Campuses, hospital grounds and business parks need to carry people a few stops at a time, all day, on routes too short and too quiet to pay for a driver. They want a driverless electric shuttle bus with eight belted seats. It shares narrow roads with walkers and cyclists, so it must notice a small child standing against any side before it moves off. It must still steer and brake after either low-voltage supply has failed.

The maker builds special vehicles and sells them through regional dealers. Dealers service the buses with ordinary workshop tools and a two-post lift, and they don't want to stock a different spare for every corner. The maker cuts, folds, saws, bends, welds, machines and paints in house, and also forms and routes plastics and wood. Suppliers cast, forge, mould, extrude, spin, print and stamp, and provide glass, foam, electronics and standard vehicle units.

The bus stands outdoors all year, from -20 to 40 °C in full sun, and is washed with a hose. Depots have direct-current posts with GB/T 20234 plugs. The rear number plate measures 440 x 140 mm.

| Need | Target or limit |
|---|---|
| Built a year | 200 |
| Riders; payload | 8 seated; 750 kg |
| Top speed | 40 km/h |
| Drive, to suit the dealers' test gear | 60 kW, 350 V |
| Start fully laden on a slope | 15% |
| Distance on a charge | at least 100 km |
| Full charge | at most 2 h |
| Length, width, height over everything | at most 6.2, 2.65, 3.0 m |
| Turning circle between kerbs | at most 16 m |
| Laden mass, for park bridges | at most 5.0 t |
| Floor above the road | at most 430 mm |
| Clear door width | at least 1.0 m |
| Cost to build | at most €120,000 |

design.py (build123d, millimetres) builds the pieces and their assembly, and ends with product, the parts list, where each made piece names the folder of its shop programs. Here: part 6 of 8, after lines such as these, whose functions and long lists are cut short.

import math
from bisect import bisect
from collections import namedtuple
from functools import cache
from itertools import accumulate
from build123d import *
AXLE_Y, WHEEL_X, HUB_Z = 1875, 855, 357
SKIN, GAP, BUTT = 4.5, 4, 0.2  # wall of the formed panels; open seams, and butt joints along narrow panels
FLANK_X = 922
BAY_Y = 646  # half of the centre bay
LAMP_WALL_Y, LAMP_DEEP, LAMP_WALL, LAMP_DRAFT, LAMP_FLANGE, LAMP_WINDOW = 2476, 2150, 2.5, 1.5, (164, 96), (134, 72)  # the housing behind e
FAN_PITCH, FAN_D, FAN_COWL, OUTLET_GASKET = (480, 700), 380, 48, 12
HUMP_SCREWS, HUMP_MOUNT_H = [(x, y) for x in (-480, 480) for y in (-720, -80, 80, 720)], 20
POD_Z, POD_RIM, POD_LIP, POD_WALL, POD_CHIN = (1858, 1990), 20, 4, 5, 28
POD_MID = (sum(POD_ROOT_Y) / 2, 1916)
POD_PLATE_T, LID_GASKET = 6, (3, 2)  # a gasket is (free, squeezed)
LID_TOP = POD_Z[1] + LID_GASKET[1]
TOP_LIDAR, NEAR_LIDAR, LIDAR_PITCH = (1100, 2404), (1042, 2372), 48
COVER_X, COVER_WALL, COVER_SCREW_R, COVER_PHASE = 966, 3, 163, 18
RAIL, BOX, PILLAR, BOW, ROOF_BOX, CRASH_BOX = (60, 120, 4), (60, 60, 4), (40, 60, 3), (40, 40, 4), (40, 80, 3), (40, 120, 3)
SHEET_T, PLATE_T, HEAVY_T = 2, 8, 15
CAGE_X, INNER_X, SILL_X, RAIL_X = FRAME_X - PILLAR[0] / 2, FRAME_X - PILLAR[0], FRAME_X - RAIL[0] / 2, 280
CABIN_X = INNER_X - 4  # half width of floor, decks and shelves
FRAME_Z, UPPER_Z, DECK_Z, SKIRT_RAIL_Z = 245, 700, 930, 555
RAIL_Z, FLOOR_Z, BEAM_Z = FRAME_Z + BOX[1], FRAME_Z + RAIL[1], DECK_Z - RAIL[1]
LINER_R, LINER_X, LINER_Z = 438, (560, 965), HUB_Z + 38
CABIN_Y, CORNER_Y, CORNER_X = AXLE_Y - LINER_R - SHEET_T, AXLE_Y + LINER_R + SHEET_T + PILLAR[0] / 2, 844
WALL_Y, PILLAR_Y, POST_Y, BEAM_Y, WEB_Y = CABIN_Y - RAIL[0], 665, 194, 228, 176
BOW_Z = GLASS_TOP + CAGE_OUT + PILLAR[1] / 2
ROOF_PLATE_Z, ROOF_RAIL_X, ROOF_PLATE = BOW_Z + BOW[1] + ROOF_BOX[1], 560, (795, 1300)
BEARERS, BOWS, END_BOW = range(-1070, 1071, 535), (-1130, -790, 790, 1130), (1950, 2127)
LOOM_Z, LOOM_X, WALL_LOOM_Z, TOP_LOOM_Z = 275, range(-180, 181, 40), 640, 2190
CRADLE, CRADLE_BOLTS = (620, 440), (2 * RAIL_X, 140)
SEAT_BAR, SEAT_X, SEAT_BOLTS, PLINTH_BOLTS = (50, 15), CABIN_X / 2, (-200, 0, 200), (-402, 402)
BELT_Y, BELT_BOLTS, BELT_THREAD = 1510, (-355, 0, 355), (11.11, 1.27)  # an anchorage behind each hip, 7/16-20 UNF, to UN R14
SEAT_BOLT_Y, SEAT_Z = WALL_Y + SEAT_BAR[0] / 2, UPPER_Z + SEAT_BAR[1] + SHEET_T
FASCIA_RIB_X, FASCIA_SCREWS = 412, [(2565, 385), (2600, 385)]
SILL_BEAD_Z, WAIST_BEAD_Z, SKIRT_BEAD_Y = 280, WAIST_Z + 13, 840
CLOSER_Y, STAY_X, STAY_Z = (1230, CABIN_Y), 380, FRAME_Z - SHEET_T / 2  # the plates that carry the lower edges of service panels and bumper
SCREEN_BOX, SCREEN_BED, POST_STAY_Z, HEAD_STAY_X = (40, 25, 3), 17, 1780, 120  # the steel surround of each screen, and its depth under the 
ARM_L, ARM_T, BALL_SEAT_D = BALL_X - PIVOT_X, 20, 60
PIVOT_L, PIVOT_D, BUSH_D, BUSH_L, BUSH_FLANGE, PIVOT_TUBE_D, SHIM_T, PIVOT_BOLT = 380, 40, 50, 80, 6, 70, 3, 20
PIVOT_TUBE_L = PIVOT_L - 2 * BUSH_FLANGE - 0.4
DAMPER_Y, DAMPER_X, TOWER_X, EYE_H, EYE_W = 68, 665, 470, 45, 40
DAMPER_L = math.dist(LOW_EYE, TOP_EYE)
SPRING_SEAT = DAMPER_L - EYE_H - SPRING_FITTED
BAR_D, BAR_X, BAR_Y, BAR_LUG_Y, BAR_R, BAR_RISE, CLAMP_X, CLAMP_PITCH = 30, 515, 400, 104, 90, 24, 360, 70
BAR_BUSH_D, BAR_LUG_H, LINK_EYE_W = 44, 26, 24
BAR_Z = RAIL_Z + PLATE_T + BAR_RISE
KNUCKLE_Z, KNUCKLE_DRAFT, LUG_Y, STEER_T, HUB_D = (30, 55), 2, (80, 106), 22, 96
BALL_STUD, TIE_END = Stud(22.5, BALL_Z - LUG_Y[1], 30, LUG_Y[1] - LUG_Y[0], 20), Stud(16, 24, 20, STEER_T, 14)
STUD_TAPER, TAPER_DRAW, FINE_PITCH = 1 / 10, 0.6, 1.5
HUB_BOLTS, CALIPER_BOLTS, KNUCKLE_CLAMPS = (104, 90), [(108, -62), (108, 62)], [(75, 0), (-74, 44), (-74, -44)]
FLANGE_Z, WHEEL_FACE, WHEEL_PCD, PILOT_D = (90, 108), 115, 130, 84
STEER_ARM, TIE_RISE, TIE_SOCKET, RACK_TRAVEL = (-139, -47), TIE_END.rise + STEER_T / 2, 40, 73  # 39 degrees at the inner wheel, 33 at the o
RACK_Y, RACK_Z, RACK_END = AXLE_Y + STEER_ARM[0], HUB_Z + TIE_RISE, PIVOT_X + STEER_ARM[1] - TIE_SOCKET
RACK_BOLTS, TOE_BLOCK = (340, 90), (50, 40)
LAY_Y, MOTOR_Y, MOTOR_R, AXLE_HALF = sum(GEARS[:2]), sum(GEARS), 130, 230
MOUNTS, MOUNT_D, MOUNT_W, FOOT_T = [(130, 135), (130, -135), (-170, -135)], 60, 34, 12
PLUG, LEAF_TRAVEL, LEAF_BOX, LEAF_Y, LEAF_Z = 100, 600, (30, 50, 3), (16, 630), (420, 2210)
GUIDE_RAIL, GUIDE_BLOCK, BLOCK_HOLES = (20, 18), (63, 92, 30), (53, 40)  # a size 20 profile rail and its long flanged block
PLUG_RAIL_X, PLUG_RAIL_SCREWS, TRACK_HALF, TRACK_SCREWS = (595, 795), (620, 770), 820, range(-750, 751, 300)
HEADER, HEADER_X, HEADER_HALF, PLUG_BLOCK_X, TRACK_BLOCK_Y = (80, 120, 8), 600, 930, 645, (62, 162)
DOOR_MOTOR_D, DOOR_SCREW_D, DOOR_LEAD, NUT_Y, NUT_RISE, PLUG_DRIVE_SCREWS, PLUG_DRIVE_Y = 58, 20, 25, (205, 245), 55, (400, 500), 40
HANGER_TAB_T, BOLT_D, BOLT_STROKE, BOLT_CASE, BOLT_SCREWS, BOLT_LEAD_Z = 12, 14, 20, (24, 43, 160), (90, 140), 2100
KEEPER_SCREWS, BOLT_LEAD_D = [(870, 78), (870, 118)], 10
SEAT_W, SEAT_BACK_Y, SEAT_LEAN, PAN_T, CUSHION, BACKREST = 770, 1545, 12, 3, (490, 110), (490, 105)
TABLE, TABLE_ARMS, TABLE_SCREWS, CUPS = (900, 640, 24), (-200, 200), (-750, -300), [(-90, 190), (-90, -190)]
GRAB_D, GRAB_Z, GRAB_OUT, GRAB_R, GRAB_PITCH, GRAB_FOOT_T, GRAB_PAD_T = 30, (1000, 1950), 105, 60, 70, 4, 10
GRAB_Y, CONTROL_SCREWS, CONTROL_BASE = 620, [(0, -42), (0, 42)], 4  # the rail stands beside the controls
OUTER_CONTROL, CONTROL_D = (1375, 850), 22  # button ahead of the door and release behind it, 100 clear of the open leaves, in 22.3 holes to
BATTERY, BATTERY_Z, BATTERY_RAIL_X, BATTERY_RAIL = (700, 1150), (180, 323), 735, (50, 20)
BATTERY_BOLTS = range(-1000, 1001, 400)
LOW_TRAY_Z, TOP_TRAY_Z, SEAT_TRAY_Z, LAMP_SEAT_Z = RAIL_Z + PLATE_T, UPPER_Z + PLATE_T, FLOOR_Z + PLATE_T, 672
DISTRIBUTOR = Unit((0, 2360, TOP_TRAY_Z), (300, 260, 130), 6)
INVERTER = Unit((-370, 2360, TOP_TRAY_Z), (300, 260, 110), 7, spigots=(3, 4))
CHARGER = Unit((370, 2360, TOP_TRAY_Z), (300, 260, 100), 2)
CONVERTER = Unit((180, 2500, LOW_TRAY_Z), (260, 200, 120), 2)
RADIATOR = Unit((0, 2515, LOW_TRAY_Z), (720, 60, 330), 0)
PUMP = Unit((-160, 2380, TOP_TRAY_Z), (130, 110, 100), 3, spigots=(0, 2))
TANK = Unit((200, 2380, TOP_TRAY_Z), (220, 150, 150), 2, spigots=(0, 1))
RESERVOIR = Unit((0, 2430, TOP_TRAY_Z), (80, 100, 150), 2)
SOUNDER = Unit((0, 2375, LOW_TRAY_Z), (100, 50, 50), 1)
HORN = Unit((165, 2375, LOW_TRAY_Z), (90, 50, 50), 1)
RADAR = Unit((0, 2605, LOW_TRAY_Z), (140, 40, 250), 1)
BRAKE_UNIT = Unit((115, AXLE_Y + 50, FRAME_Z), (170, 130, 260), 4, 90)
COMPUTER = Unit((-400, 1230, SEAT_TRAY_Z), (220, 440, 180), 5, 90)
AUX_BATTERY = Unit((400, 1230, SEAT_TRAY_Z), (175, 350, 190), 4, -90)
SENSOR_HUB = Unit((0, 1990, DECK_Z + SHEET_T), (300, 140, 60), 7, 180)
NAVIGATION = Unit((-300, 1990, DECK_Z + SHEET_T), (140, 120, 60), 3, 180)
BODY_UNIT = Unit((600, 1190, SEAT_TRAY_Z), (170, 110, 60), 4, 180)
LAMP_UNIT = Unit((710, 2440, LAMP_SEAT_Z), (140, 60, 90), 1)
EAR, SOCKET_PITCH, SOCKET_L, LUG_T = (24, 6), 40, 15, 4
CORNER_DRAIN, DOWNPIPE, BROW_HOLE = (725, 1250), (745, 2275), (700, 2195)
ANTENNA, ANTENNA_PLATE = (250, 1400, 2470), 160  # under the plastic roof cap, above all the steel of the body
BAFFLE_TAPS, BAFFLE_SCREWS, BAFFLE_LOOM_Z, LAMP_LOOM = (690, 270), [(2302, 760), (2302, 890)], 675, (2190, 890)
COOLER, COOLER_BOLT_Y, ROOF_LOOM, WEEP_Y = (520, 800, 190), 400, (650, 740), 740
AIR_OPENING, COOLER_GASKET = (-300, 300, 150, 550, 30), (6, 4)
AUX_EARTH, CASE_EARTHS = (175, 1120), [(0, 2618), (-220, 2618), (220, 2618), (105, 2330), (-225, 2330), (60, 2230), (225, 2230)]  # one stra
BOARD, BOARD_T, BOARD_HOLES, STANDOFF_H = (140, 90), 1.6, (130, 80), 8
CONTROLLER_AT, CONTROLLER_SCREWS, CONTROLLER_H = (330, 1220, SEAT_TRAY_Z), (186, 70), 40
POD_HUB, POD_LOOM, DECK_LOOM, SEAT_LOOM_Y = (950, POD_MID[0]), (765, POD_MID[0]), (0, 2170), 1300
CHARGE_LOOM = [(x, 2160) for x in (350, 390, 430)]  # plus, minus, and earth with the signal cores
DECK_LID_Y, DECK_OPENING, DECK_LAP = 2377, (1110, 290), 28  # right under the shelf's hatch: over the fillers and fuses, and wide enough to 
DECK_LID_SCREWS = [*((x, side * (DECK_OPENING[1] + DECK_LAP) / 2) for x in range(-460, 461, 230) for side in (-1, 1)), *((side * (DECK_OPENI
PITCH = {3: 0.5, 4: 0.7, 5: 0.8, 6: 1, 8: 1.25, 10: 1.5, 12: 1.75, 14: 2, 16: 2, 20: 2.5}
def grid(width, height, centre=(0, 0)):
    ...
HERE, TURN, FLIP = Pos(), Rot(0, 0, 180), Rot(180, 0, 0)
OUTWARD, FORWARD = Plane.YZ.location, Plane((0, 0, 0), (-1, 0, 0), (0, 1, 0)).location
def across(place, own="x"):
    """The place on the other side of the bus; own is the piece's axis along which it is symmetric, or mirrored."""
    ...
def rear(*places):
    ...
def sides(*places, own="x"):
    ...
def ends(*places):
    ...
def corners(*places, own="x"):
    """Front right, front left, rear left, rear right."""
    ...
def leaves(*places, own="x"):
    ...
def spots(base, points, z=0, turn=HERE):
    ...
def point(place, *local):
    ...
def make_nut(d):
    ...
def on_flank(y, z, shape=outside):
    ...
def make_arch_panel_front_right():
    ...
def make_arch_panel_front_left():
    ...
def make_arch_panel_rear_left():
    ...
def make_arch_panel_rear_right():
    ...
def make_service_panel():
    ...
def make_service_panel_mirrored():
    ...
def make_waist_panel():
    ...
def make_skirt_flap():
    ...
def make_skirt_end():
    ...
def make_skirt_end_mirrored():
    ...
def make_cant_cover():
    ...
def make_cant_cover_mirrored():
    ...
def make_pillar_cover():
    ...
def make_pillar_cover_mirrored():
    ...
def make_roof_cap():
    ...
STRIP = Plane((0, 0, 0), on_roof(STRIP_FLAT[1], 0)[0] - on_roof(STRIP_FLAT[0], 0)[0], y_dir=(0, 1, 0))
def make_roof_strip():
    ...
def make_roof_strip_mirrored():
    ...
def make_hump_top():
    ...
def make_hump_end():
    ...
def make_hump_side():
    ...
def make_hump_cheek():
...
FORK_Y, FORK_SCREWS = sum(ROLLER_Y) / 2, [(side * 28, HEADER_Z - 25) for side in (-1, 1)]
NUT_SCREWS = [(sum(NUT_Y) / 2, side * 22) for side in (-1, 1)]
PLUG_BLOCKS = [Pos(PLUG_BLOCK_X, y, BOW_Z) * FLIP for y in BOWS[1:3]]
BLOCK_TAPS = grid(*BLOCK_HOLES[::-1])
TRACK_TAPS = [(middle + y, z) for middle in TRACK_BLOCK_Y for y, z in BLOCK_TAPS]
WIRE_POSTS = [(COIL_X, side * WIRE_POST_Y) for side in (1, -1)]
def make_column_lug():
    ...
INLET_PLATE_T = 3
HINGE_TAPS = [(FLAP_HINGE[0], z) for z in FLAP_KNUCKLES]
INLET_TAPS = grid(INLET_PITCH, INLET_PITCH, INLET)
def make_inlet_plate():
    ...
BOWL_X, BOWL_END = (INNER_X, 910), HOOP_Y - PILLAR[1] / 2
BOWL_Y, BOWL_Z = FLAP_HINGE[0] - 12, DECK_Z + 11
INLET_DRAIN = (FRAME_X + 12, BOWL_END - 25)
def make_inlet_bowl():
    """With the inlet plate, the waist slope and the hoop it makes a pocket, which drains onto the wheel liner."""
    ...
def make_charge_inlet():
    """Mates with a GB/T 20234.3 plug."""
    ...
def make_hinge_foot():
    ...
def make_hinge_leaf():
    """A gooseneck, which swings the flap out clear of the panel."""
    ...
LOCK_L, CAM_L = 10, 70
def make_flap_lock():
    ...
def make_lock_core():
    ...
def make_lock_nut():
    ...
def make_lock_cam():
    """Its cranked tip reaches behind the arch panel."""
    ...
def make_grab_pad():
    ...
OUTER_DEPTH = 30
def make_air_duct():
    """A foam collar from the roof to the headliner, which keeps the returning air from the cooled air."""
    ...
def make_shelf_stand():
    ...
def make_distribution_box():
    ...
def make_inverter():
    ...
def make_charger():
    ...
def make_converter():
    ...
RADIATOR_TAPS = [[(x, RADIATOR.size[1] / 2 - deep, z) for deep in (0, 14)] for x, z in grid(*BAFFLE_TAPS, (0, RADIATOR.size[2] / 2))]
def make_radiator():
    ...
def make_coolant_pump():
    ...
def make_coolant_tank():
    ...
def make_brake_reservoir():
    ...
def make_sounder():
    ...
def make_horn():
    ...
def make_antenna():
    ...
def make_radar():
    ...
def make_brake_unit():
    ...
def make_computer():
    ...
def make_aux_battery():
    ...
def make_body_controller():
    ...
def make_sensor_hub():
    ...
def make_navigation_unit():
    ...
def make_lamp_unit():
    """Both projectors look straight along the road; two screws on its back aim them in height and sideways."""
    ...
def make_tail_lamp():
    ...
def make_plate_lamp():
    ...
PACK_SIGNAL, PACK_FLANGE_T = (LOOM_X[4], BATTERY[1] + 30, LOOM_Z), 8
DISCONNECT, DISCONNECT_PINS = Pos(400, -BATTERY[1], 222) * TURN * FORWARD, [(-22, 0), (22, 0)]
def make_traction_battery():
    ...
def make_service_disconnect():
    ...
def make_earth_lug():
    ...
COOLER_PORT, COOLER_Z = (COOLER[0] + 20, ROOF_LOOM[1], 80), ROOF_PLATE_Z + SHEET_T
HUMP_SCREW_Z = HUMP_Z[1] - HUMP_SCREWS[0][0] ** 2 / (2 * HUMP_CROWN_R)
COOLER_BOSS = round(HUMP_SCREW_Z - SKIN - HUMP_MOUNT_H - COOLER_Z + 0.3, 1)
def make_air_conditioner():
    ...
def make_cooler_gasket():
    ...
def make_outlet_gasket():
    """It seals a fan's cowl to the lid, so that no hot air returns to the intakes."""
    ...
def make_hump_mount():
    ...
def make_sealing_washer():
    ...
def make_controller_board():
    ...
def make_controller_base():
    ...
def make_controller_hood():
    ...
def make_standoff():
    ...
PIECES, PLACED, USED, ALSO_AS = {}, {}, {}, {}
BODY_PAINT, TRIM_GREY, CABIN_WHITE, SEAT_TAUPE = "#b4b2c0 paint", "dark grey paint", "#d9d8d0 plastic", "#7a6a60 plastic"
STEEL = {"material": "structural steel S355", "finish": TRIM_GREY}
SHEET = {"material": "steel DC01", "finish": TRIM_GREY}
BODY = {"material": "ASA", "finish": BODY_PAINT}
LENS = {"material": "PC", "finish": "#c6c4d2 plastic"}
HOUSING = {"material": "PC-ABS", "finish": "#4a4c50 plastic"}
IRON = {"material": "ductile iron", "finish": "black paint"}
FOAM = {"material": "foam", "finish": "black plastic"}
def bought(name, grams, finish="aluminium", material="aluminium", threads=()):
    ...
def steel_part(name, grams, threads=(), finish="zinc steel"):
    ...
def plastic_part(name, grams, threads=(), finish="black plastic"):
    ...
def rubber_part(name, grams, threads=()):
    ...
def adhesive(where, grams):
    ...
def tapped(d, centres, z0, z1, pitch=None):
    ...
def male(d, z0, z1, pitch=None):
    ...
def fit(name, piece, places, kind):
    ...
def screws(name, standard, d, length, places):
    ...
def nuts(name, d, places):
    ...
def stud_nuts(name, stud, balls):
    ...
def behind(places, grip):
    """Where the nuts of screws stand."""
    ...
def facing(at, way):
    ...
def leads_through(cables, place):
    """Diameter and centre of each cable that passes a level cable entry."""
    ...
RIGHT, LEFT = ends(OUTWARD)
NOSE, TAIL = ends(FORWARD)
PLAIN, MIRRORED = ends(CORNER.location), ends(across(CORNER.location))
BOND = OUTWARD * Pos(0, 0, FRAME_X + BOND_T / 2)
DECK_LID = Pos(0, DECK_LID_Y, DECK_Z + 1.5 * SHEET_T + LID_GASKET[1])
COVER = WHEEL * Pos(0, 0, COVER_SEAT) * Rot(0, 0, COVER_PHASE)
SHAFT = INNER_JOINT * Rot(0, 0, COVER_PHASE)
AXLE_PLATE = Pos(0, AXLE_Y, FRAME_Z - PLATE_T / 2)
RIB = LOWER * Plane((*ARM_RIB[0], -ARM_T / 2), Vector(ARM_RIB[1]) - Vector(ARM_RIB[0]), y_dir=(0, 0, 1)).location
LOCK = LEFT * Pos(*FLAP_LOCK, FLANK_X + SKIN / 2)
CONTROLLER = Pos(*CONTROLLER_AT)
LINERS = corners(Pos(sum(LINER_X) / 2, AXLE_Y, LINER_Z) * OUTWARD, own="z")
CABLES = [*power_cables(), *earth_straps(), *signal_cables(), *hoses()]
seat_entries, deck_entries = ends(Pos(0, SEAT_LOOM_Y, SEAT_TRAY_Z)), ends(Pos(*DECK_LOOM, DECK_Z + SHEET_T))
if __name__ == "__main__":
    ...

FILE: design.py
    wall_holes = corners(OUTWARD * Pos(SEAT_LOOM_Y, WALL_LOOM_Z, CABIN_X + SHEET_T))
    earths = rear(*spots(HERE, CASE_EARTHS, LOW_TRAY_Z))
    returns = rear(*sides(Pos(*AUX_EARTH, SEAT_TRAY_Z) * TURN, own="y"))
    antennas = sides(Pos(*ANTENNA))
    fillers = corners(Pos(0, 0, DECK_Z - FILLER_T / 2), own="z")
    outer_controls = leaves(facing(*on_flank(*OUTER_CONTROL)) * Pos(0, 0, 0.3))
    cradle_bolts = ends(*spots(Pos(0, AXLE_Y), grid(*CRADLE_BOLTS), FRAME_Z - PLATE_T, FLIP))
    damper_bolts = corners(*(eye * Pos(0, 0, FORK / 2) for eye in EYES))
    link_bolts = corners(LINK_FOOT * Pos(0, 0, FORK / 2))
    mount_bolts = [eye * Pos(0, 0, FORK / 2) for eye in MOUNT_EYES]
    deck_bolts = ends(*unit_screws(SENSOR_HUB)) + unit_screws(NAVIGATION)
    cooler_bolts = spots(HERE, grid(2 * ROOF_RAIL_X, 2 * COOLER_BOLT_Y), COOLER_Z + EAR[1])
    tray_screws = unit_screws(PUMP, TANK, RESERVOIR) + rear(*unit_screws(DISTRIBUTOR, INVERTER, CHARGER)) + corners(*unit_screws(LAMP_UNIT))
    seat_screws = corners(*(Pos(SEAT_X + x, SEAT_BOLT_Y, SEAT_Z + PAN_T) for x in SEAT_BOLTS))
    belt_anchors = [Pos(SEAT_X + x, BELT_Y, SEAT_Z + PAN_T) for x in BELT_BOLTS]
    plinth_screws = corners(*(Pos(SEAT_X + x, SEAT_BOLT_Y, SEAT_Z + 5 * (x < 0)) for x in PLINTH_BOLTS))

    rack_bolts = spots(Pos(0, RACK_Y, RACK_Z) * FORWARD, grid(*RACK_BOLTS), RACK_FOOT + FOOT_T)
    grab_pads = leaves(*spots(OUTWARD, [(GRAB_Y, z) for z in GRAB_Z], INNER_X - GRAB_PAD_T / 2, FLIP), own="y")
    grommets = corners(*spots(FORWARD, [(-CAGE_X, z) for z in (WALL_LOOM_Z, TOP_LOOM_Z)], BAY_OUT))
    block_threads = tapped(6, BLOCK_TAPS, GUIDE_BLOCK[2], GUIDE_BLOCK[2] - 10)
    control_thread = male(CONTROL_D, 0, -OUTER_DEPTH, 1)

    def cheeks(*eyes):
        return [eye * Pos(0, 0, side * (FORK - PLATE_T) / 2) for eye in eyes for side in (-1, 1)]

    def forks(eye, turn=HERE):
        return corners(*cheeks(eye * turn))

    def on_pillar(z):
        return spots(OUTWARD, [(PILLAR_Y, z)], INNER_X, FLIP)

    def tray(z):
        return Pos(0, 0, z - PLATE_T / 2)

    BALL_JOINT, DAMPER_UNIT, HUB_UNIT = "sealed press-in ball joint, 45 ball, 1:10 taper, M20 x 1.5", "coil-over damper, 95 stroke, with bump and rebound stops", "hub unit 6 x 130, paired tapered rollers, with wheel-speed sensor"
    TIE_UNIT, RACK_UNIT, SHAFT_UNIT = "tie rod with axial joint and rod end, 32 ball, 1:10 taper", "electric steering rack 12 V 900 W, 14 kN, dual winding with two supplies and two CAN ports, belt and ball screw, two angle sensors", "half-shaft with two booted constant-velocity joints"
    E_AXLE = "electric axle: liquid-cooled permanent-magnet motor 350 V 60 kW 350 N m with resolver, 10:1 reducer gearbox and differential"
    PLUG_GUIDE, TRACK_GUIDE, HINGE_UNIT = "linear guide size 20, 200 long", "linear guide size 20, 1640 long, four blocks", "gooseneck torque hinge with stop"
    DOOR_MOTOR, PLUG_ACTUATOR = "geared DC motor 12 V 90 W 480 rpm with encoder and CAN driver", "electric cylinder, linear actuator with motor, brake, lock switches and cable release, 12 V 50 W 400 N, holds 2 kN, 100 stroke"
    DOOR_SCREW, CAM_LOCK = "lead screw 20 x 25, left and right hand, with two nuts", "quarter-turn cam lock M19 x 1 with nut and cranked cam"
    DROP_LINK = "anti-roll bar drop link with two bushed eyes, 12 and 30"
    DOOR_BOLT = "shoot bolt actuator: geared DC motor 12 V 10 W with rack, 40 N, 14 bolt, 20 stroke, 3 kN across, with position switch and holding magnet; a spring withdraws it when dead"
    ENTRY, PRISM_TAPE = "split EPDM membrane cable entry 260 x 50", "double-sided microprismatic reflective tape, red, 18 wide"
    WHEEL_UNIT, PACK = "alloy wheel 7.5J x 19 ET55, 6 x 130, rim rated 1400 kg, with van tyre 235/50 R19C 111/109, 1090 kg", "LFP traction battery 350 V 70 kWh with protection, thermistors, contactors and latched, fused service disconnect"

    # Pieces that also serve elsewhere, and their places there. Bodies, joins and the order of assembly name them by their use.
    ALSO_AS.update({
        "Damper lug": {"Arm lug": forks(EYES[0])},
        "Mount lug": {"Torque lug": cheeks(MOUNT_EYES[4] * TURN)},
        "Drive mount": {"Torque bush": MOUNT_EYES[3:]},
        "Mount bolt": {"Torque bolt": mount_bolts[3:]},
        "Mount nut": {"Torque nut": behind(mount_bolts[3:], FORK)},
        "Link nut": {"Rack nut": behind(rack_bolts, FOOT_T + PLATE_T)},
        "Drain stub": {"Bowl stub": rear(Pos(*INLET_DRAIN, BOWL_Z - SHEET_T / 2) * FLIP)},
        "Hose grommet": {"Brow grommet": corners(FORWARD * Pos(*BROW_HOLE, END_BOW[0] + SHEET_T / 2))},
        "Earth lug": {"Return lug": returns},
        "Earth screw": {"Return screw": [lug_at * Pos(0, 0, LUG_T) for lug_at in returns]},
        "Tray screw": {"Low tray screw": unit_screws(RADIATOR) + rear(*sides(*unit_screws(CONVERTER))), "Seat tray screw": unit_screws(COMPUTER, BODY_UNIT) + rear(*sides(*unit_screws(AUX_BATTERY))),
                       "Radar screw": unit_screws(RADAR), "Horn screw": unit_screws(HORN) + ends(*unit_screws(SOUNDER)), "Brake unit screw": sides(*unit_screws(BRAKE_UNIT)), "Clamp screw": ends(*CLAMP_SCREWS),
                       "Fascia screw": corners(*spots(OUTWARD, FASCIA_SCREWS, FASCIA_RIB_X + PLATE_T / 2))},
        "Hood screw": {"Baffle screw": spots(FORWARD, grid(*BAFFLE_TAPS, (0, CORE_Z)), CORE_Y + SHEET_T), "Inlet screw": spots(LEFT, INLET_TAPS + HINGE_TAPS, INNER_X - INLET_PLATE_T, FLIP),
                       "Bow screw": spots(HERE, [(x, y) for x in PLUG_RAIL_SCREWS for y in BOWS[1:3]], BOW_Z + BOW[2]) + spots(HERE, [(x, 0) for x in PLUG_DRIVE_SCREWS], BOW_Z + BOW[1] - BOW[2], FLIP)},
        "Lid screw": {"Top lidar screw": sides(*spots(HERE, lidar_screws(TOP_LIDAR), LID_TOP - POD_RIM, FLIP))},
        "Camera nut": {"Antenna nut": behind(antennas, INLET_PLATE_T + 2)},
        "Pod screw": {"Fork screw": leaves(*spots(OUTWARD * Pos(FORK_Y), FORK_SCREWS, HEADER_FACE))},
        "Hatch screw": {"Cam screw": [LOCK * Pos(0, 0, -LOCK_L - 3.5) * FLIP]},
        "Header screw": {"Plug block screw": [place for block_at in PLUG_BLOCKS for place in spots(block_at, BLOCK_TAPS, NUT_SEAT)], "Track block screw": leaves(*spots(ON_HEADER, TRACK_TAPS, NUT_SEAT)),
                         "Nut screw": leaves(*spots(ON_HEADER, NUT_SCREWS, NUT_SEAT + 9)), "Plug rod screw": [Pos(PLUG_BLOCK_X, PLUG_DRIVE_Y, HEADER_Z - HEADER[2]) * FLIP]},
        "Guide pin": {"Lower pivot": leaves(COLUMN_ENDS[0]), "Wire post": spots(HERE, WIRE_POSTS, HEADER_Z - HEADER[2], FLIP)},
        "Control screw": {"Lock screw": leaves(*spots(OUTWARD, [(BOLT_Y, LEAF_Z[0] + up) for up in BOLT_SCREWS], LEAF_IN, FLIP))},
        "Clinch nut": {"Deck clinch nut": ends(*spots(Pos(0, DECK_LID_Y), DECK_LID_SCREWS, DECK_Z, FLIP))},
        "Seat screw": {"Plinth screw": plinth_screws, "Keeper screw": leaves(*spots(HERE, KEEPER_SCREWS, FLOOR_Z + HEAVY_T))},
        "Shelf screw": {"Spandrel screw": sides(*spots(OUTWARD, BAFFLE_SCREWS, BAFFLE_X - SHEET_T / 2, FLIP))}})

    assembly = Compound(children=[
        # The frame
        *fit("Sill", make_sill(), ends(SILL.place), STEEL),  # Sill
        *fit("Cross beam", make_cross_beam(), ends(CROSS_BEAM.place), STEEL),  # Cross beam
        *fit("Floor bearer", make_floor_bearer(), [Pos(0, y) * FLOOR_BEARER.place for y in BEARERS], STEEL),  # Floor bearer
        *fit("Pack rail", make_pack_rail(), sides(PACK_RAIL.place), STEEL),  # Pack rail
        *fit("Lower rail", make_lower_rail(), corners(LOWER_RAIL.place), STEEL),  # Lower rail
        *fit("Rail sleeve", make_rail_sleeve(), [place * FLIP * Pos(0, 0, PLATE_T) for place in cradle_bolts], STEEL),  # Rail sleeve
        *fit("Rail post", make_rail_post(), corners(*(Pos(0, y) * RAIL_POST.place for y in (CABIN_Y + BOX[1] / 2, AXLE_Y - POST_Y, AXLE_Y + POST_Y))), STEEL),  # Rail post
        *fit("Upper rail", make_upper_rail(), corners(UPPER_RAIL.place), STEEL),  # Upper rail
        *fit("Web plate", make_web_plate(), ends(*(Pos(0, AXLE_Y + side * (WEB_Y + PLATE_T / 2)) * FORWARD for side in (-1, 1))), STEEL),  # Web plate
        *fit("Pivot plate", make_pivot_plate(), corners(*(Pos(0, AXLE_Y + side * ((PIVOT_L + ARM_T) / 2 + SHIM_T)) * Plane.XZ.location for side in (-1, 1)), own="z"), STEEL),  # Pivot plate
        *fit("Toe block", make_toe_block(), rear(*sides(TOE_BAR.place)), STEEL),  # Toe block
        *fit("Crash beam", make_crash_beam(), ends(Pos(0, 0, RAIL_Z)), STEEL),  # Crash beam
        *fit("Outrigger", make_outrigger(), corners(OUTRIGGER.place), STEEL),  # Outrigger
        *fit("Corner post", make_corner_post(), corners(CORNER_POST.place), STEEL),  # Corner post
        *fit("Arch post", make_arch_post(), corners(ARCH_POST.place), STEEL),  # Arch post
        *fit("Seat beam", make_seat_beam(), ends(SEAT_BEAM.place), STEEL),  # Seat beam
        *fit("Belt beam", make_belt_beam(), ends(BELT_BEAM.place), STEEL),  # Belt beam
        *fit("Belt gusset", make_belt_gusset(), corners(OUTWARD * Pos(0, 0, INNER_X + HEAVY_T / 2), own="z"), STEEL),  # Belt gusset
        *fit("Deck post", make_deck_post(), corners(*(Pos(0, side * BEAM_Y) * DECK_POST.place for side in (-1, 1))), STEEL),  # Deck post
        *fit("Deck beam", make_deck_beam(), ends(*(Pos(0, side * BEAM_Y) * DECK_BEAM.place for side in (-1, 1))), STEEL),  # Deck beam
        *fit("Tower beam", make_tower_beam(), corners(TOWER_BEAM.place), STEEL),  # Tower beam
        *fit("Damper lug", make_damper_lug(), forks(EYES[1], TURN), STEEL),  # Damper lug
        *fit("Deck rail", make_deck_rail(), corners(DECK_RAIL.place), STEEL),  # Deck rail
        *fit("Bay pillar", make_bay_pillar(), corners(BAY_PILLAR.place)[1:], STEEL),  # Bay pillar
        *fit("Button pillar", make_button_pillar(), [BUTTON_PILLAR.place], STEEL),  # Button pillar
        *fit("Grab pad", make_grab_pad(), grab_pads, STEEL),  # Grab pad
        *fit("Column lug", make_column_lug(), leaves(*(Pos(point(bush, 0, 0, -HEAVY_T / 2)) for bush in COLUMN_BUSHES), own="z"), STEEL),  # Column lug
        *fit("Waist rail", make_waist_rail(), corners(WAIST_RAIL.place), STEEL),  # Waist rail
        *fit("Waist slope", make_waist_slope(), corners(WAIST_SLOPE.place), STEEL),  # Waist slope
        *fit("Skirt rail", make_skirt_rail(), corners(SKIRT_RAIL.place), STEEL),  # Skirt rail
        *fit("Bay rail", make_bay_rail(), [Pos(0, 0, z) * BAY_RAIL.place for z in (KNEE_Z, SKIRT_RAIL_Z)], STEEL),  # Bay rail
        *fit("Glazing bar", make_glazing_bar(), corners(GLAZING_BAR.place)[1:3], STEEL),  # Glazing bar
        *fit("Table arm", make_table_arm(), [Pos(0, y) * TABLE_ARM.place for y in TABLE_ARMS], STEEL),  # Table arm
        *fit("Hoop", make_hoop(), corners(Pos(CAGE_X) * OUTWARD, own="z"), STEEL),  # Hoop
        *fit("Roof bow", make_roof_bow(), [Pos(0, y) * ROOF_BOW.place for y in BOWS], STEEL),  # Roof bow
        *fit("Centre bow", make_centre_bow(), [CENTRE_BOW.place], STEEL),  # Centre bow
        *fit("Roof rail", make_roof_rail(), sides(ROOF_RAIL.place), STEEL),  # Roof rail
        *fit("Roof sleeve", make_roof_sleeve(), behind(cooler_bolts, EAR[1] + SHEET_T), STEEL),  # Roof sleeve
        *fit("Brow bow", make_brow_bow(), ends(BROW_BOW.place), STEEL),  # Brow bow
        *fit("Roof former", make_roof_former(), ends(Pos(0, FORMER_Y) * FORWARD), SHEET),  # Roof former
        *fit("Brow former", make_brow_former(), ends(Pos(0, END_BOW[0]) * FORWARD), SHEET),  # Brow former
        *fit("Antenna plate", make_antenna_plate(), sides(Pos(ANTENNA[0], 0, ANTENNA[2] - INLET_PLATE_T / 2)), SHEET),  # Antenna plate
        *fit("Pod plate", make_pod_plate(), corners(Pos(0, 0, POD_MID[1]), own="z"), STEEL),  # Pod plate
        *fit("Post stay", make_post_stay(), corners(tray(POST_STAY_Z), own="z"), STEEL),  # Post stay
        *fit("Post foot", make_post_foot(), corners(tray(POST_FOOT_Z), own="z"), STEEL),  # Post foot
        *fit("Screen post", make_screen_post(), corners(POST_PLANE.location, own="z"), STEEL),  # Screen post
        *fit("Upper pod rib", make_upper_pod_rib(), corners(tray(POD_RIB_Z[0]), own="z"), STEEL),  # Upper pod rib
        *fit("Lower pod rib", make_lower_pod_rib(), corners(tray(POD_RIB_Z[1]), own="z"), STEEL),  # Lower pod rib
        *fit("Cowl rail", make_cowl_rail(), ends(COWL_PLANE.location), STEEL),  # Cowl rail
        *fit("Head stay", make_head_stay(), corners(OUTWARD * Pos(0, 0, HEAD_STAY_X), own="z"), STEEL),  # Head stay
        *fit("Head rail", make_head_rail(), ends(HEAD_PLANE.location), STEEL),  # Head rail
        *fit("Inlet plate", make_inlet_plate(), [LEFT * Pos(0, 0, INNER_X - INLET_PLATE_T / 2)], SHEET),  # Inlet plate
        *fit("Inlet bowl", make_inlet_bowl(), [LEFT * Pos(0, 0, sum(BOWL_X) / 2)], SHEET),  # Inlet bowl
        *fit("Wheel liner", make_wheel_liner(), LINERS, {**SHEET, "finish": BODY_PAINT}),  # Wheel liner
        *fit("Liner cap", make_liner_cap(), LINERS, rubber_part("EPDM blanking grommet 130 x 2", 95)),  # Liner cap
        *fit("Spandrel", make_spandrel(), sides(OUTWARD * Pos(0, 0, LINER_X[0] - SHEET_T / 2), own="z"), SHEET),  # Spandrel
        *fit("Sill closer", make_sill_closer(), corners(Pos(0, 0, SILL_BEAD_Z), own="z"), SHEET),  # Sill closer
        *fit("Bumper stay", make_bumper_stay(), corners(Pos(0, 0, STAY_Z), own="z"), SHEET),  # Bumper stay
        *fit("Lamp bracket", make_lamp_bracket(), corners(tray(LAMP_SEAT_Z), own="z"), STEEL),  # Lamp bracket
        *fit("Radiator tray", make_radiator_tray(), [tray(LOW_TRAY_Z)], STEEL),  # Radiator tray
        *fit("Converter tray", make_converter_tray(), rear(tray(LOW_TRAY_Z)), STEEL),  # Converter tray
        *fit("Fascia tab", make_fascia_tab(), corners(OUTWARD * Pos(0, 0, FASCIA_RIB_X - PLATE_T), own="z"), STEEL),  # Fascia tab
        *fit("Pump tray", make_pump_tray(), [tray(TOP_TRAY_Z)], STEEL),  # Pump tray
        *fit("Inverter tray", make_inverter_tray(), rear(tray(TOP_TRAY_Z)), STEEL),  # Inverter tray
        *fit("Computer tray", make_computer_tray(), [tray(SEAT_TRAY_Z)], STEEL),  # Computer tray
        *fit("Battery tray", make_battery_tray(), rear(tray(SEAT_TRAY_Z)), STEEL),  # Battery tray
        *fit("Partition", make_partition(), ends(Pos(0, WALL_Y - SHEET_T / 2) * FORWARD), SHEET),  # Partition
        *fit("Bay wall", make_bay_wall(), corners(OUTWARD * Pos(0, 0, CABIN_X + SHEET_T / 2), own="z"), SHEET),  # Bay wall
        *fit("Deck", make_deck(), ends(Pos(0, 0, DECK_Z + SHEET_T / 2)), SHEET),  # Deck
        *fit("Shelf stand", make_shelf_stand(), corners(Pos(600, 1910) * FORWARD, own="z"), SHEET),  # Shelf stand
        *fit("Roof plate", make_roof_plate(), ends(Pos(0, 0, ROOF_PLATE_Z + SHEET_T / 2)), SHEET),  # Roof plate
        *fit("Drain stub", make_drain_stub(), ends(*spots(HERE, ROOF_DRAINS, COOLER_Z - SHEET_T, FLIP)), STEEL),  # Drain stub
        # Suspension, hubs, brakes and wheels
        *fit("Lower wishbone", make_lower_wishbone(), corners(LOWER, own="z"), STEEL),  # Lower wishbone
        *fit("Upper wishbone", make_upper_wishbone(), corners(UPPER, own="z"), STEEL),  # Upper wishbone
        *fit("Pivot tube", make_pivot_tube(), corners(LOWER * FORWARD, UPPER * FORWARD), STEEL),  # Pivot tube
        *fit("Arm rib", make_arm_rib(), corners(RIB, own="z"), STEEL),  # Arm rib
        *fit("Bar lug", make_bar_lug(), forks(LINK_FOOT), STEEL),  # Bar lug
        *fit("Pivot bush", make_pivot_bush(), corners(*pivot_ends(PIVOT_TUBE_L / 2)), rubber_part("flanged polyurethane suspension bush 40 x 50 x 86, 95 Shore A", 90)),  # Pivot bush
        *fit("Drop link", make_drop_link(), corners(LINK_FOOT), steel_part(DROP_LINK, 400, finish="black paint")),  # Drop link
        *fit("Bar bush", make_bar_bush(), corners(BAR_EYE * Pos(0, 0, LINK_EYE_W / 2)), rubber_part(DROP_LINK, 40)),  # Bar bush
        *screws("Link bolt", "ISO4017", 12, 80, link_bolts),  # Link bolt
        *nuts("Link nut", 12, behind(link_bolts, FORK)),  # Link nut
        *fit("Pivot shaft", make_pivot_shaft(), corners(LOWER * FORWARD, UPPER * FORWARD), {"material": "steel C45", "finish": "zinc steel"}),  # Pivot shaft

        *fit("Pivot shim", make_pivot_shim(), corners(*pivot_ends(PIVOT_L / 2)), steel_part("hardened thrust washer 20 x 70 x 3", 83)),  # Pivot shim
        *screws("Pivot bolt", "ISO4017", PIVOT_BOLT, 50, corners(*pivot_ends(PIVOT_L / 2 + SHIM_T + ARM_T))),  # Pivot bolt
        *fit("Ball joint", make_ball_joint(), corners(*BALLS), steel_part(BALL_JOINT, 560)),  # Ball joint
        *fit("Ball stud", make_ball_stud(), corners(*BALLS), steel_part(BALL_JOINT, 660, male(BALL_STUD.thread, *stud_thread(BALL_STUD), FINE_PITCH))),  # Ball stud
        *stud_nuts("Ball nut", BALL_STUD, corners(*BALLS)),  # Ball nut
        *fit("Damper tube", make_damper_tube(), corners(DAMPER), steel_part(DAMPER_UNIT, 4200, finish="black paint")),  # Damper tube
        *fit("Damper rod", make_damper_rod(), corners(DAMPER), steel_part(DAMPER_UNIT, 800, male(16, DAMPER_L - EYE_H - 14, DAMPER_L - EYE_H + 10), "chrome")),  # Damper rod
        *fit("Damper cap", make_damper_cap(), corners(DAMPER * Pos(0, 0, DAMPER_L)), steel_part("damper top eye with spring seat, M16", 1500, tapped(16, [(0, 0)], -EYE_H - 14, 12 - EYE_H))),  # Damper cap
        *fit("Road spring", make_road_spring(), corners(DAMPER * Pos(0, 0, SPRING_SEAT)), steel_part("suspension coil spring, 54SiCr6, shot-peened and preset, ground ends: wire 20, 7 active coils, free length 315, 233 N/mm", 6900, finish="#b02a20 paint")),  # Road spring
        *screws("Damper bolt", "ISO4017", 16, 80, damper_bolts),  # Damper bolt
        *nuts("Damper nut", 16, behind(damper_bolts, FORK)),  # Damper nut
        *fit("Roll bar", make_roll_bar(), ends(Pos(0, AXLE_Y, BAR_Z)), {"material": "alloy steel 42CrMo4", "finish": "black paint"}),  # Roll bar
        *fit("Bar clamp", make_bar_clamp(), corners(Pos(CLAMP_X, AXLE_Y + BAR_Y, LOW_TRAY_Z)), rubber_part("split anti-roll bar bush 30 with its strap", 260)),  # Bar clamp
        *fit("Knuckle", make_knuckle(), ends(KNUCKLE), IRON),  # Knuckle
        *fit("Knuckle mirrored", make_knuckle_mirrored(), ends(across(KNUCKLE, "y")), IRON),  # Knuckle mirrored
        *fit("Hub bearing", make_hub_bearing(), corners(KNUCKLE), steel_part(HUB_UNIT, 3000, tapped(14, grid(*HUB_BOLTS), KNUCKLE_Z[1], HUB_FLANGE_Z))),  # Hub bearing
        *fit("Hub", make_hub(), corners(HUB, own="y"), steel_part(HUB_UNIT, 3800, tapped(14, WHEEL_BOLTS, *FLANGE_Z[::-1], FINE_PITCH))),  # Hub
        *fit("Brake disc", make_brake_disc(), corners(HUB, own="y"), bought("vented brake disc 320 x 28", 10800, "cast iron", "cast iron")),  # Brake disc
        *fit("Caliper", make_caliper(), corners(KNUCKLE, own="y"), steel_part("hydraulic brake caliper with pads and parking brake", 7500, tapped(14, CALIPER_BOLTS, KNUCKLE_Z[1], PAD_Z[0]))),  # Caliper
        *screws("Knuckle screw", "ISO4762", 14, 40, corners(*spots(KNUCKLE, grid(*HUB_BOLTS) + CALIPER_BOLTS, KNUCKLE_Z[0], FLIP))),  # Knuckle screw
        *fit("Wheel", make_wheel(), corners(WHEEL * Rot(0, 0, COVER_PHASE), own="y"), bought(WHEEL_UNIT, 16000, "#8f8d9a paint", threads=tapped(8, COVER_TAPS, COVER_SEAT, COVER_SEAT - 16))),  # Wheel
        *fit("Tyre", make_tyre(), corners(WHEEL), bought(WHEEL_UNIT, 15000, "#77757f rubber", "rubber")),  # Tyre
        *fit("Wheel bolt", make_wheel_bolt(), corners(*spots(WHEEL * Rot(0, 0, COVER_PHASE), WHEEL_BOLTS, WHEEL_PAD[1])), steel_part("wheel bolt M14 x 1.5, 60 degree seat, class 10.9", 105, male(14, BOLT_CONE[0][1], -WHEEL_BOLT_L, FINE_PITCH))),  # Wheel bolt
        *fit("Wheel cover", make_wheel_cover(), corners(COVER, own="y"), BODY),  # Wheel cover
        *screws("Cover screw", "ISO7380", 8, 16, corners(*spots(COVER, COVER_TAPS, COVER_WALL))),  # Cover screw
        # Steering and drive
        *fit("Rack housing", make_rack_housing(), [RACK], bought(RACK_UNIT, 14000)),  # Rack housing
        *fit("Rack bar", make_rack_bar(), [RACK], steel_part(RACK_UNIT, 3600, [thread for side in (-1, 1) for thread in tapped(16, [(0, 0)], side * RACK_END, side * (RACK_END - 28))])),  # Rack bar
        *screws("Rack bolt", "ISO4017", 12, 40, rack_bolts),  # Rack bolt
        *fit("Tie socket", make_tie_socket(), corners(TIE_ROD), steel_part(TIE_UNIT, 450, male(16, -TIE_SOCKET, -TIE_SOCKET - 25))),  # Tie socket
        *fit("Tie rod", make_tie_rod(), corners(TIE_ROD), steel_part(TIE_UNIT, 1100)),  # Tie rod
        *fit("Tie stud", make_tie_stud(), corners(TIE_STUD), steel_part(TIE_UNIT, 230, male(TIE_END.thread, *stud_thread(TIE_END), FINE_PITCH))),  # Tie stud
        *stud_nuts("Tie nut", TIE_END, corners(TIE_STUD)),  # Tie nut
        *fit("Brake cradle", make_brake_cradle(), [AXLE_PLATE], STEEL),  # Brake cradle
        *fit("Drive cradle", make_drive_cradle(), [Pos(0, -2 * AXLE_Y) * AXLE_PLATE], STEEL),  # Drive cradle
        *screws("Cradle bolt", "ISO4017", 14, 90, cradle_bolts),  # Cradle bolt
        *nuts("Cradle nut", 14, behind(cradle_bolts, PLATE_T + BOX[1])),  # Cradle nut
        *fit("Mount lug", make_damper_lug(), cheeks(*MOUNT_EYES[:3]), PIECES["Damper lug"]),  # Mount lug
        *fit("Drive mount", make_drive_mount(), MOUNT_EYES[:3], steel_part("steel-sleeved motor mount bush 16 x 60 x 40, 8 kN radial", 390, finish="black paint")),  # Drive mount
        *screws("Mount bolt", "ISO4017", 16, 80, mount_bolts[:3]),  # Mount bolt
        *nuts("Mount nut", 16, behind(mount_bolts[:3], FORK)),  # Mount nut
        *fit("Torque link", make_torque_link(), MOUNT_EYES[3:4], STEEL),  # Torque link
        *fit("Reducer case", make_reducer_case(), [DRIVE], bought(E_AXLE, 24000)),  # Reducer case
        *fit("Motor stator", make_motor_stator(), [DRIVE * Pos(0, MOTOR_Y)], bought(E_AXLE, 48000)),  # Motor stator
        *fit("Motor rotor", make_motor_rotor(), [DRIVE * Pos(0, MOTOR_Y)], steel_part(E_AXLE, 26000)),  # Motor rotor
        *fit("Layshaft", make_layshaft(), [DRIVE * Pos(0, LAY_Y)], steel_part(E_AXLE, 5000)),  # Layshaft
        *fit("Right output", make_right_output(), [DRIVE], steel_part(E_AXLE, 10000)),  # Right output
        *fit("Left output", make_left_output(), [DRIVE], steel_part(E_AXLE, 4500)),  # Left output
        *fit("Inner joint", make_inner_joint(), rear(*sides(SHAFT * FLIP)), steel_part(SHAFT_UNIT, 2200)),  # Inner joint
        *fit("Half shaft", make_half_shaft(), rear(*sides(SHAFT)), steel_part(SHAFT_UNIT, 2700, finish="black paint")),  # Half shaft
        *fit("Joint cage", make_joint_cage(), rear(*sides(SHAFT, HUB)), steel_part(SHAFT_UNIT, 185)),  # Joint cage
        *fit("Outer joint", make_outer_joint(), rear(*sides(HUB)), steel_part(SHAFT_UNIT, 1600, male(24, FLANGE_Z[1] - 3, FLANGE_Z[1] + 22, 1.5))),  # Outer joint
        *fit("Hub nut", make_nut(24), rear(*sides(HUB * Pos(0, 0, FLANGE_Z[1]))), steel_part("axle lock nut M24 x 1.5", 90, tapped(24, [(0, 0)], 0, 18, 1.5))),  # Hub nut
        *fit("Brake unit", make_brake_unit(), sides(unit_place(BRAKE_UNIT)), bought("by-wire brake pressure unit 12 V 600 W with feed spigot, two CAN ports and a hold-off input that brakes when dead", 7000)),  # Brake unit
        *fit("Brake reservoir", make_brake_reservoir(), [unit_place(RESERVOIR)], plastic_part("remote brake fluid reservoir, two chambers, filled", 1100, finish="white plastic")),  # Brake reservoir
        # Electrics and cooling
        *fit("Beam grommet", make_grommet(RAIL[0]), ends(*spots(FORWARD, [(x, LOOM_Z) for x in LOOM_X], CABIN_Y)), rubber_part("EPDM sleeve grommet 25 x 60", 9)),  # Beam grommet
        *fit("Grommet", make_grommet(), grommets, rubber_part("EPDM grommet 25 x 3", 2)),  # Grommet
        *fit("Cable entry", make_cable_entry(PLATE_T, leads_through(CABLES, seat_entries[0])), seat_entries[:1], rubber_part(f"{ENTRY}, pierced for the computer's bay", 60)),  # Cable entry
        *fit("Rear cable entry", make_cable_entry(PLATE_T, leads_through(CABLES, seat_entries[1])), seat_entries[1:], rubber_part(f"{ENTRY}, pierced for the rear bay", 60)),  # Rear cable entry
        *fit("Deck entry", make_cable_entry(SHEET_T, leads_through(CABLES, deck_entries[0])), deck_entries[:1], rubber_part(f"{ENTRY}, pierced for the front deck", 50)),  # Deck entry
        *fit("Rear deck entry", make_cable_entry(SHEET_T, leads_through(CABLES, deck_entries[1])), deck_entries[1:], rubber_part(f"{ENTRY}, pierced for the rear deck", 50)),  # Rear deck entry
        *fit("Blind grommet", make_blind_grommet(), spots(HERE, CHARGE_LOOM, DECK_Z + SHEET_T) + wall_holes[1::2], rubber_part("EPDM blanking grommet 25 x 2", 5)),  # Blind grommet
        *fit("Deck gasket", make_deck_gasket(), ends(DECK_LID * Pos(0, 0, -(SHEET_T + LID_GASKET[0]) / 2)), FOAM),  # Deck gasket
        *fit("Deck lid", make_deck_lid(), ends(DECK_LID), SHEET),  # Deck lid
        *screws("Deck lid screw", "ISO4762", 5, 10, ends(*spots(DECK_LID, DECK_LID_SCREWS, SHEET_T / 2))),  # Deck lid screw
        *fit("Roof grommet", make_grommet(SHEET_T, 7), [*rear(Pos(*ROOF_LOOM, COOLER_Z)), wall_holes[2]], rubber_part("EPDM sealing grommet 25 x 2, for 7 to 10", 3)),  # Roof grommet
        *fit("Lead grommet", make_grommet(SHEET_T, 3.5), [Pos(*ROOF_LOOM, COOLER_Z), *sides(OUTWARD * Pos(*LAMP_LOOM, LINER_X[0])), FORWARD * Pos(0, BAFFLE_LOOM_Z, CORE_Y + SHEET_T)], rubber_part("EPDM sealing grommet 25 x 2, for 4 to 6", 4)),  # Lead grommet
        *fit("Hose grommet", make_grommet(SHEET_T, 15), [*corners(Pos(*DOWNPIPE, DECK_Z + SHEET_T)), wall_holes[0]], rubber_part("EPDM sealing grommet 25 x 2, for 16 to 18", 3)),  # Hose grommet
        *fit("Charge grommet", make_grommet(SHEET_T, 13.5), rear(*spots(HERE, CHARGE_LOOM, DECK_Z + SHEET_T)), rubber_part("EPDM sealing grommet 25 x 2, for 14 to 17", 3)),  # Charge grommet
        *fit("Earth lug", make_earth_lug(), earths, bought("tinned tube terminal M8 with captive serrated washer", 22, "zinc steel", "copper")),  # Earth lug
        *screws("Earth screw", "ISO4017", 8, 12, [lug_at * Pos(0, 0, LUG_T) for lug_at in earths]),  # Earth screw
        *fit("Traction battery", make_traction_battery(), [HERE], bought(PACK, 500000)),  # Traction battery
        *fit("Service disconnect", make_service_disconnect(), [DISCONNECT], plastic_part(PACK, 600, finish="orange plastic")),  # Service disconnect
        *screws("Pack bolt", "ISO4017", 12, 25, sides(*spots(HERE, [(BATTERY_RAIL_X, y) for y in BATTERY_BOLTS], RAIL_Z - PACK_FLANGE_T, FLIP))),  # Pack bolt
        *fit("Distribution box", make_distribution_box(), rear(unit_place(DISTRIBUTOR)), bought("fused distribution box 350 V 400 A with precharge", 12000)),  # Distribution box
        *fit("Inverter", make_inverter(), rear(unit_place(INVERTER)), bought("liquid-cooled traction inverter 350 V 400 A", 14000)),  # Inverter
        *fit("Charger", make_charger(), rear(unit_place(CHARGER)), bought("DC charge unit 350 V 125 A with contactors, insulation monitor and fan", 8000)),  # Charger
        *fit("Converter", make_converter(), rear(*sides(unit_place(CONVERTER))), bought("isolated DC-DC converter 350 V to 14 V 2 kW with over-voltage cut-out and blocking diode", 5500)),  # Converter
        *fit("Aux battery", make_aux_battery(), rear(*sides(unit_place(AUX_BATTERY))), plastic_part("AGM battery 12 V 95 Ah with fuse block", 27000)),  # Aux battery
        *fit("Computer", make_computer(), [unit_place(COMPUTER)], bought("driving computer 12 V 600 W with fans, CAN port and two diode-coupled supplies", 18000, "black paint")),  # Computer
        *fit("Body controller", make_body_controller(), [unit_place(BODY_UNIT)], plastic_part("body controller 12 V 30 A: fuse box, door relay, button inputs and CAN", 800)),  # Body controller
        *fit("Sensor hub", make_sensor_hub(), ends(unit_place(SENSOR_HUB)), bought("zone controller 12 V 25 W with two diode-coupled supplies: Ethernet switch, sonar inputs, lamp, horn, fan and pump drivers", 2200, "black paint")),  # Sensor hub
        *fit("Navigation unit", make_navigation_unit(), [unit_place(NAVIGATION)], bought("satellite and inertial navigation unit with mobile router 12 V 10 W", 1200, "black paint")),  # Navigation unit
        *fit("Antenna", make_antenna(), antennas, plastic_part("satellite and mobile antenna, M20 x 1 stud", 220, male(20, 0, -14, 1))),  # Antenna
        *fit("Horn", make_horn(), [unit_place(HORN)], plastic_part("electronic horn 12 V 50 W, to UN R28", 350)),  # Horn
        *fit("Sounder", make_sounder(), ends(unit_place(SOUNDER)), plastic_part("sealed pedestrian warning sounder 12 V 15 W, to UN R138", 350)),  # Sounder
        *fit("Radar", make_radar(), [unit_place(RADAR)], plastic_part("77 GHz radar 12 V 7 W on its stand", 1200)),  # Radar
        *fit("Radiator", make_radiator(), [unit_place(RADIATOR)], bought("radiator with two fans 12 V 240 W, filled", 14000, "black paint", threads=[{"male": False, "d": 6, "pitch": PITCH[6], "from": mouth, "to": end} for mouth, end in RADIATOR_TAPS])),  # Radiator
        *fit("Radiator baffle", make_radiator_baffle(), [Pos(0, 0, BAFFLE_Z)], {"material": "aluminium 5052-H32", "finish": TRIM_GREY}),  # Radiator baffle
        *fit("Coolant pump", make_coolant_pump(), [unit_place(PUMP)], plastic_part("coolant pump 12 V 100 W", 2200)),  # Coolant pump
        *fit("Coolant tank", make_coolant_tank(), [unit_place(TANK)], plastic_part("coolant tank 4 l, filled", 4500, finish="white plastic")),  # Coolant tank
        *fit("Lamp unit", make_lamp_unit(), sides(unit_place(LAMP_UNIT)), bought("LED headlamp module 12 V 30 W with indicator and two aiming screws", 1100)),  # Lamp unit
        *fit("Tail lamp", make_tail_lamp(), rear(*sides(unit_place(LAMP_UNIT))), bought("LED tail, stop, indicator and reversing lamp module 12 V 20 W", 900)),  # Tail lamp
        *fit("Housing gasket", make_housing_gasket(), corners(Pos(LAMP_UNIT.at[0], LAMP_WALL_Y - LID_GASKET[0] / 2, LAMP_SEAT_Z + LAMP_FLANGE[1] / 2) * FORWARD), FOAM),  # Housing gasket
        *fit("Lamp housing", make_lamp_housing(), PLAIN, HOUSING),  # Lamp housing
        *fit("Lamp housing mirrored", make_lamp_housing_mirrored(), MIRRORED, HOUSING),  # Lamp housing mirrored
        *fit("Plate lamp", make_plate_lamp(), rear(*(facing(p + n * 0.5, n) for p, n in plate_lamp_spots())), plastic_part("sealed LED number plate lamp 12 V 1 W", 4, finish=LENS["finish"])),  # Plate lamp
        *screws("Tray screw", "ISO4017", 8, 16, tray_screws),  # Tray screw
        *screws("Deck bolt", "ISO4017", 8, 20, deck_bolts),  # Deck bolt
        *nuts("Deck nut", 8, behind(deck_bolts, EAR[1] + SHEET_T)),  # Deck nut
        *fit("Air conditioner", make_air_conditioner(), [Pos(0, 0, COOLER_Z)], bought("roof air conditioner and heat pump 350 V 4 kW, with four guarded fans", 105000, "white paint", threads=tapped(6, HUMP_SCREWS, COOLER_BOSS, COOLER_BOSS - 20))),  # Air conditioner
        *fit("Cooler gasket", make_cooler_gasket(), ends(Pos(0, 0, COOLER_Z + COOLER_GASKET[0] / 2)), FOAM),  # Cooler gasket
        *fit("Outlet gasket", make_outlet_gasket(), spots(HERE, grid(*FAN_PITCH), COOLER_Z + COOLER[2] + FAN_COWL + OUTLET_GASKET / 2), FOAM),  # Outlet gasket
        *fit("Air duct", make_air_duct(), [Pos(0, BOWS[1] / 2, ROOF_PLATE_Z) * FLIP], FOAM),  # Air duct
        *screws("Cooler bolt", "ISO4017", 10, 110, cooler_bolts),  # Cooler bolt
        *nuts("Cooler nut", 10, behind(cooler_bolts, EAR[1] + SHEET_T + ROOF_BOX[1])),  # Cooler nut
        *fit("Controller base", make_controller_base(), [CONTROLLER * Pos(0, 0, SHEET_T / 2)], {"material": "aluminium 5052-H32", "finish": "aluminium"}),  # Controller base
        *fit("Standoff", make_standoff(), spots(CONTROLLER, grid(*BOARD_HOLES)), {"bought": f"STANDOFF M3x{STANDOFF_H}"}),  # Standoff
        *fit("Controller board", make_controller_board(), [CONTROLLER * Pos(0, 0, STANDOFF_H)], {"material": "FR4", "finish": "green plastic"}),  # Controller board
        *screws("Board screw", "ISO7380", 3, 6, spots(CONTROLLER, grid(*BOARD_HOLES), STANDOFF_H + BOARD_T)),  # Board screw
        *fit("Controller hood", make_controller_hood(), [CONTROLLER * FORWARD], {"material": "aluminium 5052-H32", "finish": "aluminium"}),  # Controller hood
        *screws("Hood screw", "ISO4762", 6, 12, spots(CONTROLLER, grid(*CONTROLLER_SCREWS), 2 * SHEET_T)),  # Hood screw
        *fit("Charge inlet", make_charge_inlet(), [LEFT], plastic_part("charge inlet GB/T 20234.3, 750 V 125 A", 1400, tapped(6, INLET_TAPS, INNER_X, INNER_X + 10))),  # Charge inlet
        *fit("Hinge foot", make_hinge_foot(), [LEFT], steel_part(HINGE_UNIT, 140, tapped(6, HINGE_TAPS, INNER_X, INNER_X + 12))),  # Hinge foot
        *fit("Hinge leaf", make_hinge_leaf(), [LEFT], steel_part(HINGE_UNIT, 50)),  # Hinge leaf
        *fit("Charge flap", make_charge_flap(), [LEFT * Pos(0, 0, FLANK_X)], BODY),  # Charge flap
        *fit("Flap lock", make_flap_lock(), [LOCK], steel_part(CAM_LOCK, 30, male(19, 0, -LOCK_L, 1), TRIM_GREY)),  # Flap lock
        *fit("Lock core", make_lock_core(), [LOCK], steel_part(CAM_LOCK, 15, tapped(5, [(0, 0)], -LOCK_L - 3.2, -4), TRIM_GREY)),  # Lock core
        *fit("Lock nut", make_lock_nut(), [LOCK * Pos(0, 0, -SKIN - 1.5)], steel_part(CAM_LOCK, 5, tapped(19, [(0, 0)], 1.5, -1.5, 1))),  # Lock nut
        *fit("Lock cam", make_lock_cam(), [LOCK], steel_part(CAM_LOCK, 32)),  # Lock cam
        # The skin
        *fit("Arch panel front right", make_arch_panel_front_right(), [RIGHT], BODY),  # Arch panel front right
        *fit("Arch panel front left", make_arch_panel_front_left(), [LEFT], BODY),  # Arch panel front left
        *fit("Arch panel rear left", make_arch_panel_rear_left(), [LEFT], BODY),  # Arch panel rear left
        *fit("Arch panel rear right", make_arch_panel_rear_right(), [RIGHT], BODY),  # Arch panel rear right
        *fit("Service panel", make_service_panel(), [RIGHT, LEFT], BODY),  # Service panel
        *fit("Service panel mirrored", make_service_panel_mirrored(), [RIGHT, LEFT], BODY),  # Service panel mirrored
        *fit("Waist panel", make_waist_panel(), [LEFT], BODY),  # Waist panel
        *fit("Skirt flap", make_skirt_flap(), leaves(LEFT * Pos(BAY_Y / 2)), BODY),  # Skirt flap
        *fit("Skirt end", make_skirt_end(), [RIGHT, LEFT], BODY),  # Skirt end

        *fit("Skirt end mirrored", make_skirt_end_mirrored(), [RIGHT, LEFT], BODY),  # Skirt end mirrored
        *fit("Pillar cover", make_pillar_cover(), [RIGHT, LEFT], BODY),  # Pillar cover
        *fit("Pillar cover mirrored", make_pillar_cover_mirrored(), [RIGHT, LEFT], BODY),  # Pillar cover mirrored
        *fit("Cant cover", make_cant_cover(), [RIGHT, LEFT], BODY),  # Cant cover
        *fit("Cant cover mirrored", make_cant_cover_mirrored(), [RIGHT, LEFT], BODY),  # Cant cover mirrored
        *fit("Roof cap", make_roof_cap(), ends(HERE), BODY),  # Roof cap
        *fit("Hump side", make_hump_side(), [RIGHT, LEFT], BODY),  # Hump side
        *fit("Hump cheek", make_hump_cheek(), [RIGHT, LEFT], BODY),  # Hump cheek
        *fit("Hump cheek mirrored", make_hump_cheek_mirrored(), [RIGHT, LEFT], BODY),  # Hump cheek mirrored
        *fit("Hump top", make_hump_top(), ends(HERE), BODY),  # Hump top
        *fit("Hump mount", make_hump_mount(), spots(HERE, HUMP_SCREWS, COOLER_Z + COOLER_BOSS), rubber_part("rubber bobbin mount 25 x 20, M6 stud and thread", 25, male(6, 0, -18) + tapped(6, [(0, 0)], HUMP_MOUNT_H, HUMP_MOUNT_H - 8))),  # Hump mount
        *fit("Sealing washer", make_sealing_washer(), spots(HERE, HUMP_SCREWS, HUMP_SCREW_Z - 0.4), rubber_part("bonded EPDM sealing washer 6 x 19", 2)),  # Sealing washer
        *screws("Hump screw", "ISO7380", 6, 12, spots(HERE, HUMP_SCREWS, HUMP_SCREW_Z + 1.6)),  # Hump screw
        *fit("Hump end", make_hump_end(), ends(HERE), BODY),  # Hump end
        *fit("Roof strip", make_roof_strip(), ends(STRIP.location), BODY),  # Roof strip
        *fit("Roof strip mirrored", make_roof_strip_mirrored(), ends(across(STRIP.location)), BODY),  # Roof strip mirrored
        *fit("Nose panel", make_nose_panel(), [NOSE], BODY),  # Nose panel
        *fit("Tail panel", make_tail_panel(), [TAIL], BODY),  # Tail panel
        *fit("Front fascia", make_front_fascia(), [NOSE], BODY),  # Front fascia
        *fit("Rear fascia", make_rear_fascia(), [TAIL], BODY),  # Rear fascia
        *fit("Fascia rib", make_fascia_rib(), corners(OUTWARD * Pos(0, 0, FASCIA_RIB_X), own="z"), {"material": "aluminium 5052-H32", "finish": "aluminium"}),  # Fascia rib
        *fit("Front bumper", make_front_bumper(), [NOSE], BODY),  # Front bumper
        *fit("Number plate", make_number_plate(), [NOSE], BODY),  # Number plate
        *fit("Rear bumper", make_rear_bumper(), [TAIL], BODY),  # Rear bumper
        *fit("Fascia corner", make_fascia_corner(), PLAIN[:1], BODY),  # Fascia corner
        *fit("Fascia corner mirrored", make_fascia_corner_mirrored(), MIRRORED[:1], BODY),  # Fascia corner mirrored
        *fit("Sonar corner", make_sonar_corner(), PLAIN[1:], BODY),  # Sonar corner
        *fit("Sonar corner mirrored", make_sonar_corner_mirrored(), MIRRORED[1:], BODY),  # Sonar corner mirrored
        *fit("Bumper corner", make_bumper_corner(), PLAIN, BODY),  # Bumper corner
        *fit("Bumper corner mirrored", make_bumper_corner_mirrored(), MIRRORED, BODY),  # Bumper corner mirrored
        *fit("Lamp lens", make_lamp_lens(), PLAIN, LENS),  # Lamp lens
        *fit("Lamp lens mirrored", make_lamp_lens_mirrored(), MIRRORED, LENS),  # Lamp lens mirrored
        *fit("Reflector", make_reflector(), PLAIN[1:], LENS),  # Reflector
        *fit("Reflector mirrored", make_reflector_mirrored(), MIRRORED[1:], LENS),  # Reflector mirrored
        *fit("Prism tape", make_prism_tape(), PLAIN[1:], bought(PRISM_TAPE, 5, "red plastic", "PVC")),  # Prism tape
        *fit("Prism tape mirrored", make_prism_tape_mirrored(), MIRRORED[1:], bought(f"{PRISM_TAPE}, opposite corner", 5, "red plastic", "PVC")),  # Prism tape mirrored
        *fit("Bumper absorber", make_bumper_absorber(), ends(Pos(0, 0, BUMPER_PAD_Z)), FOAM),  # Bumper absorber
        *fit("Fascia absorber", make_fascia_absorber(), ends(Pos(0, 0, FASCIA_PAD_Z)), FOAM),  # Fascia absorber
        *fit("Hoop bead", make_hoop_bead(), corners(BOND, own="z"), adhesive("hoop", 380)),  # Hoop bead
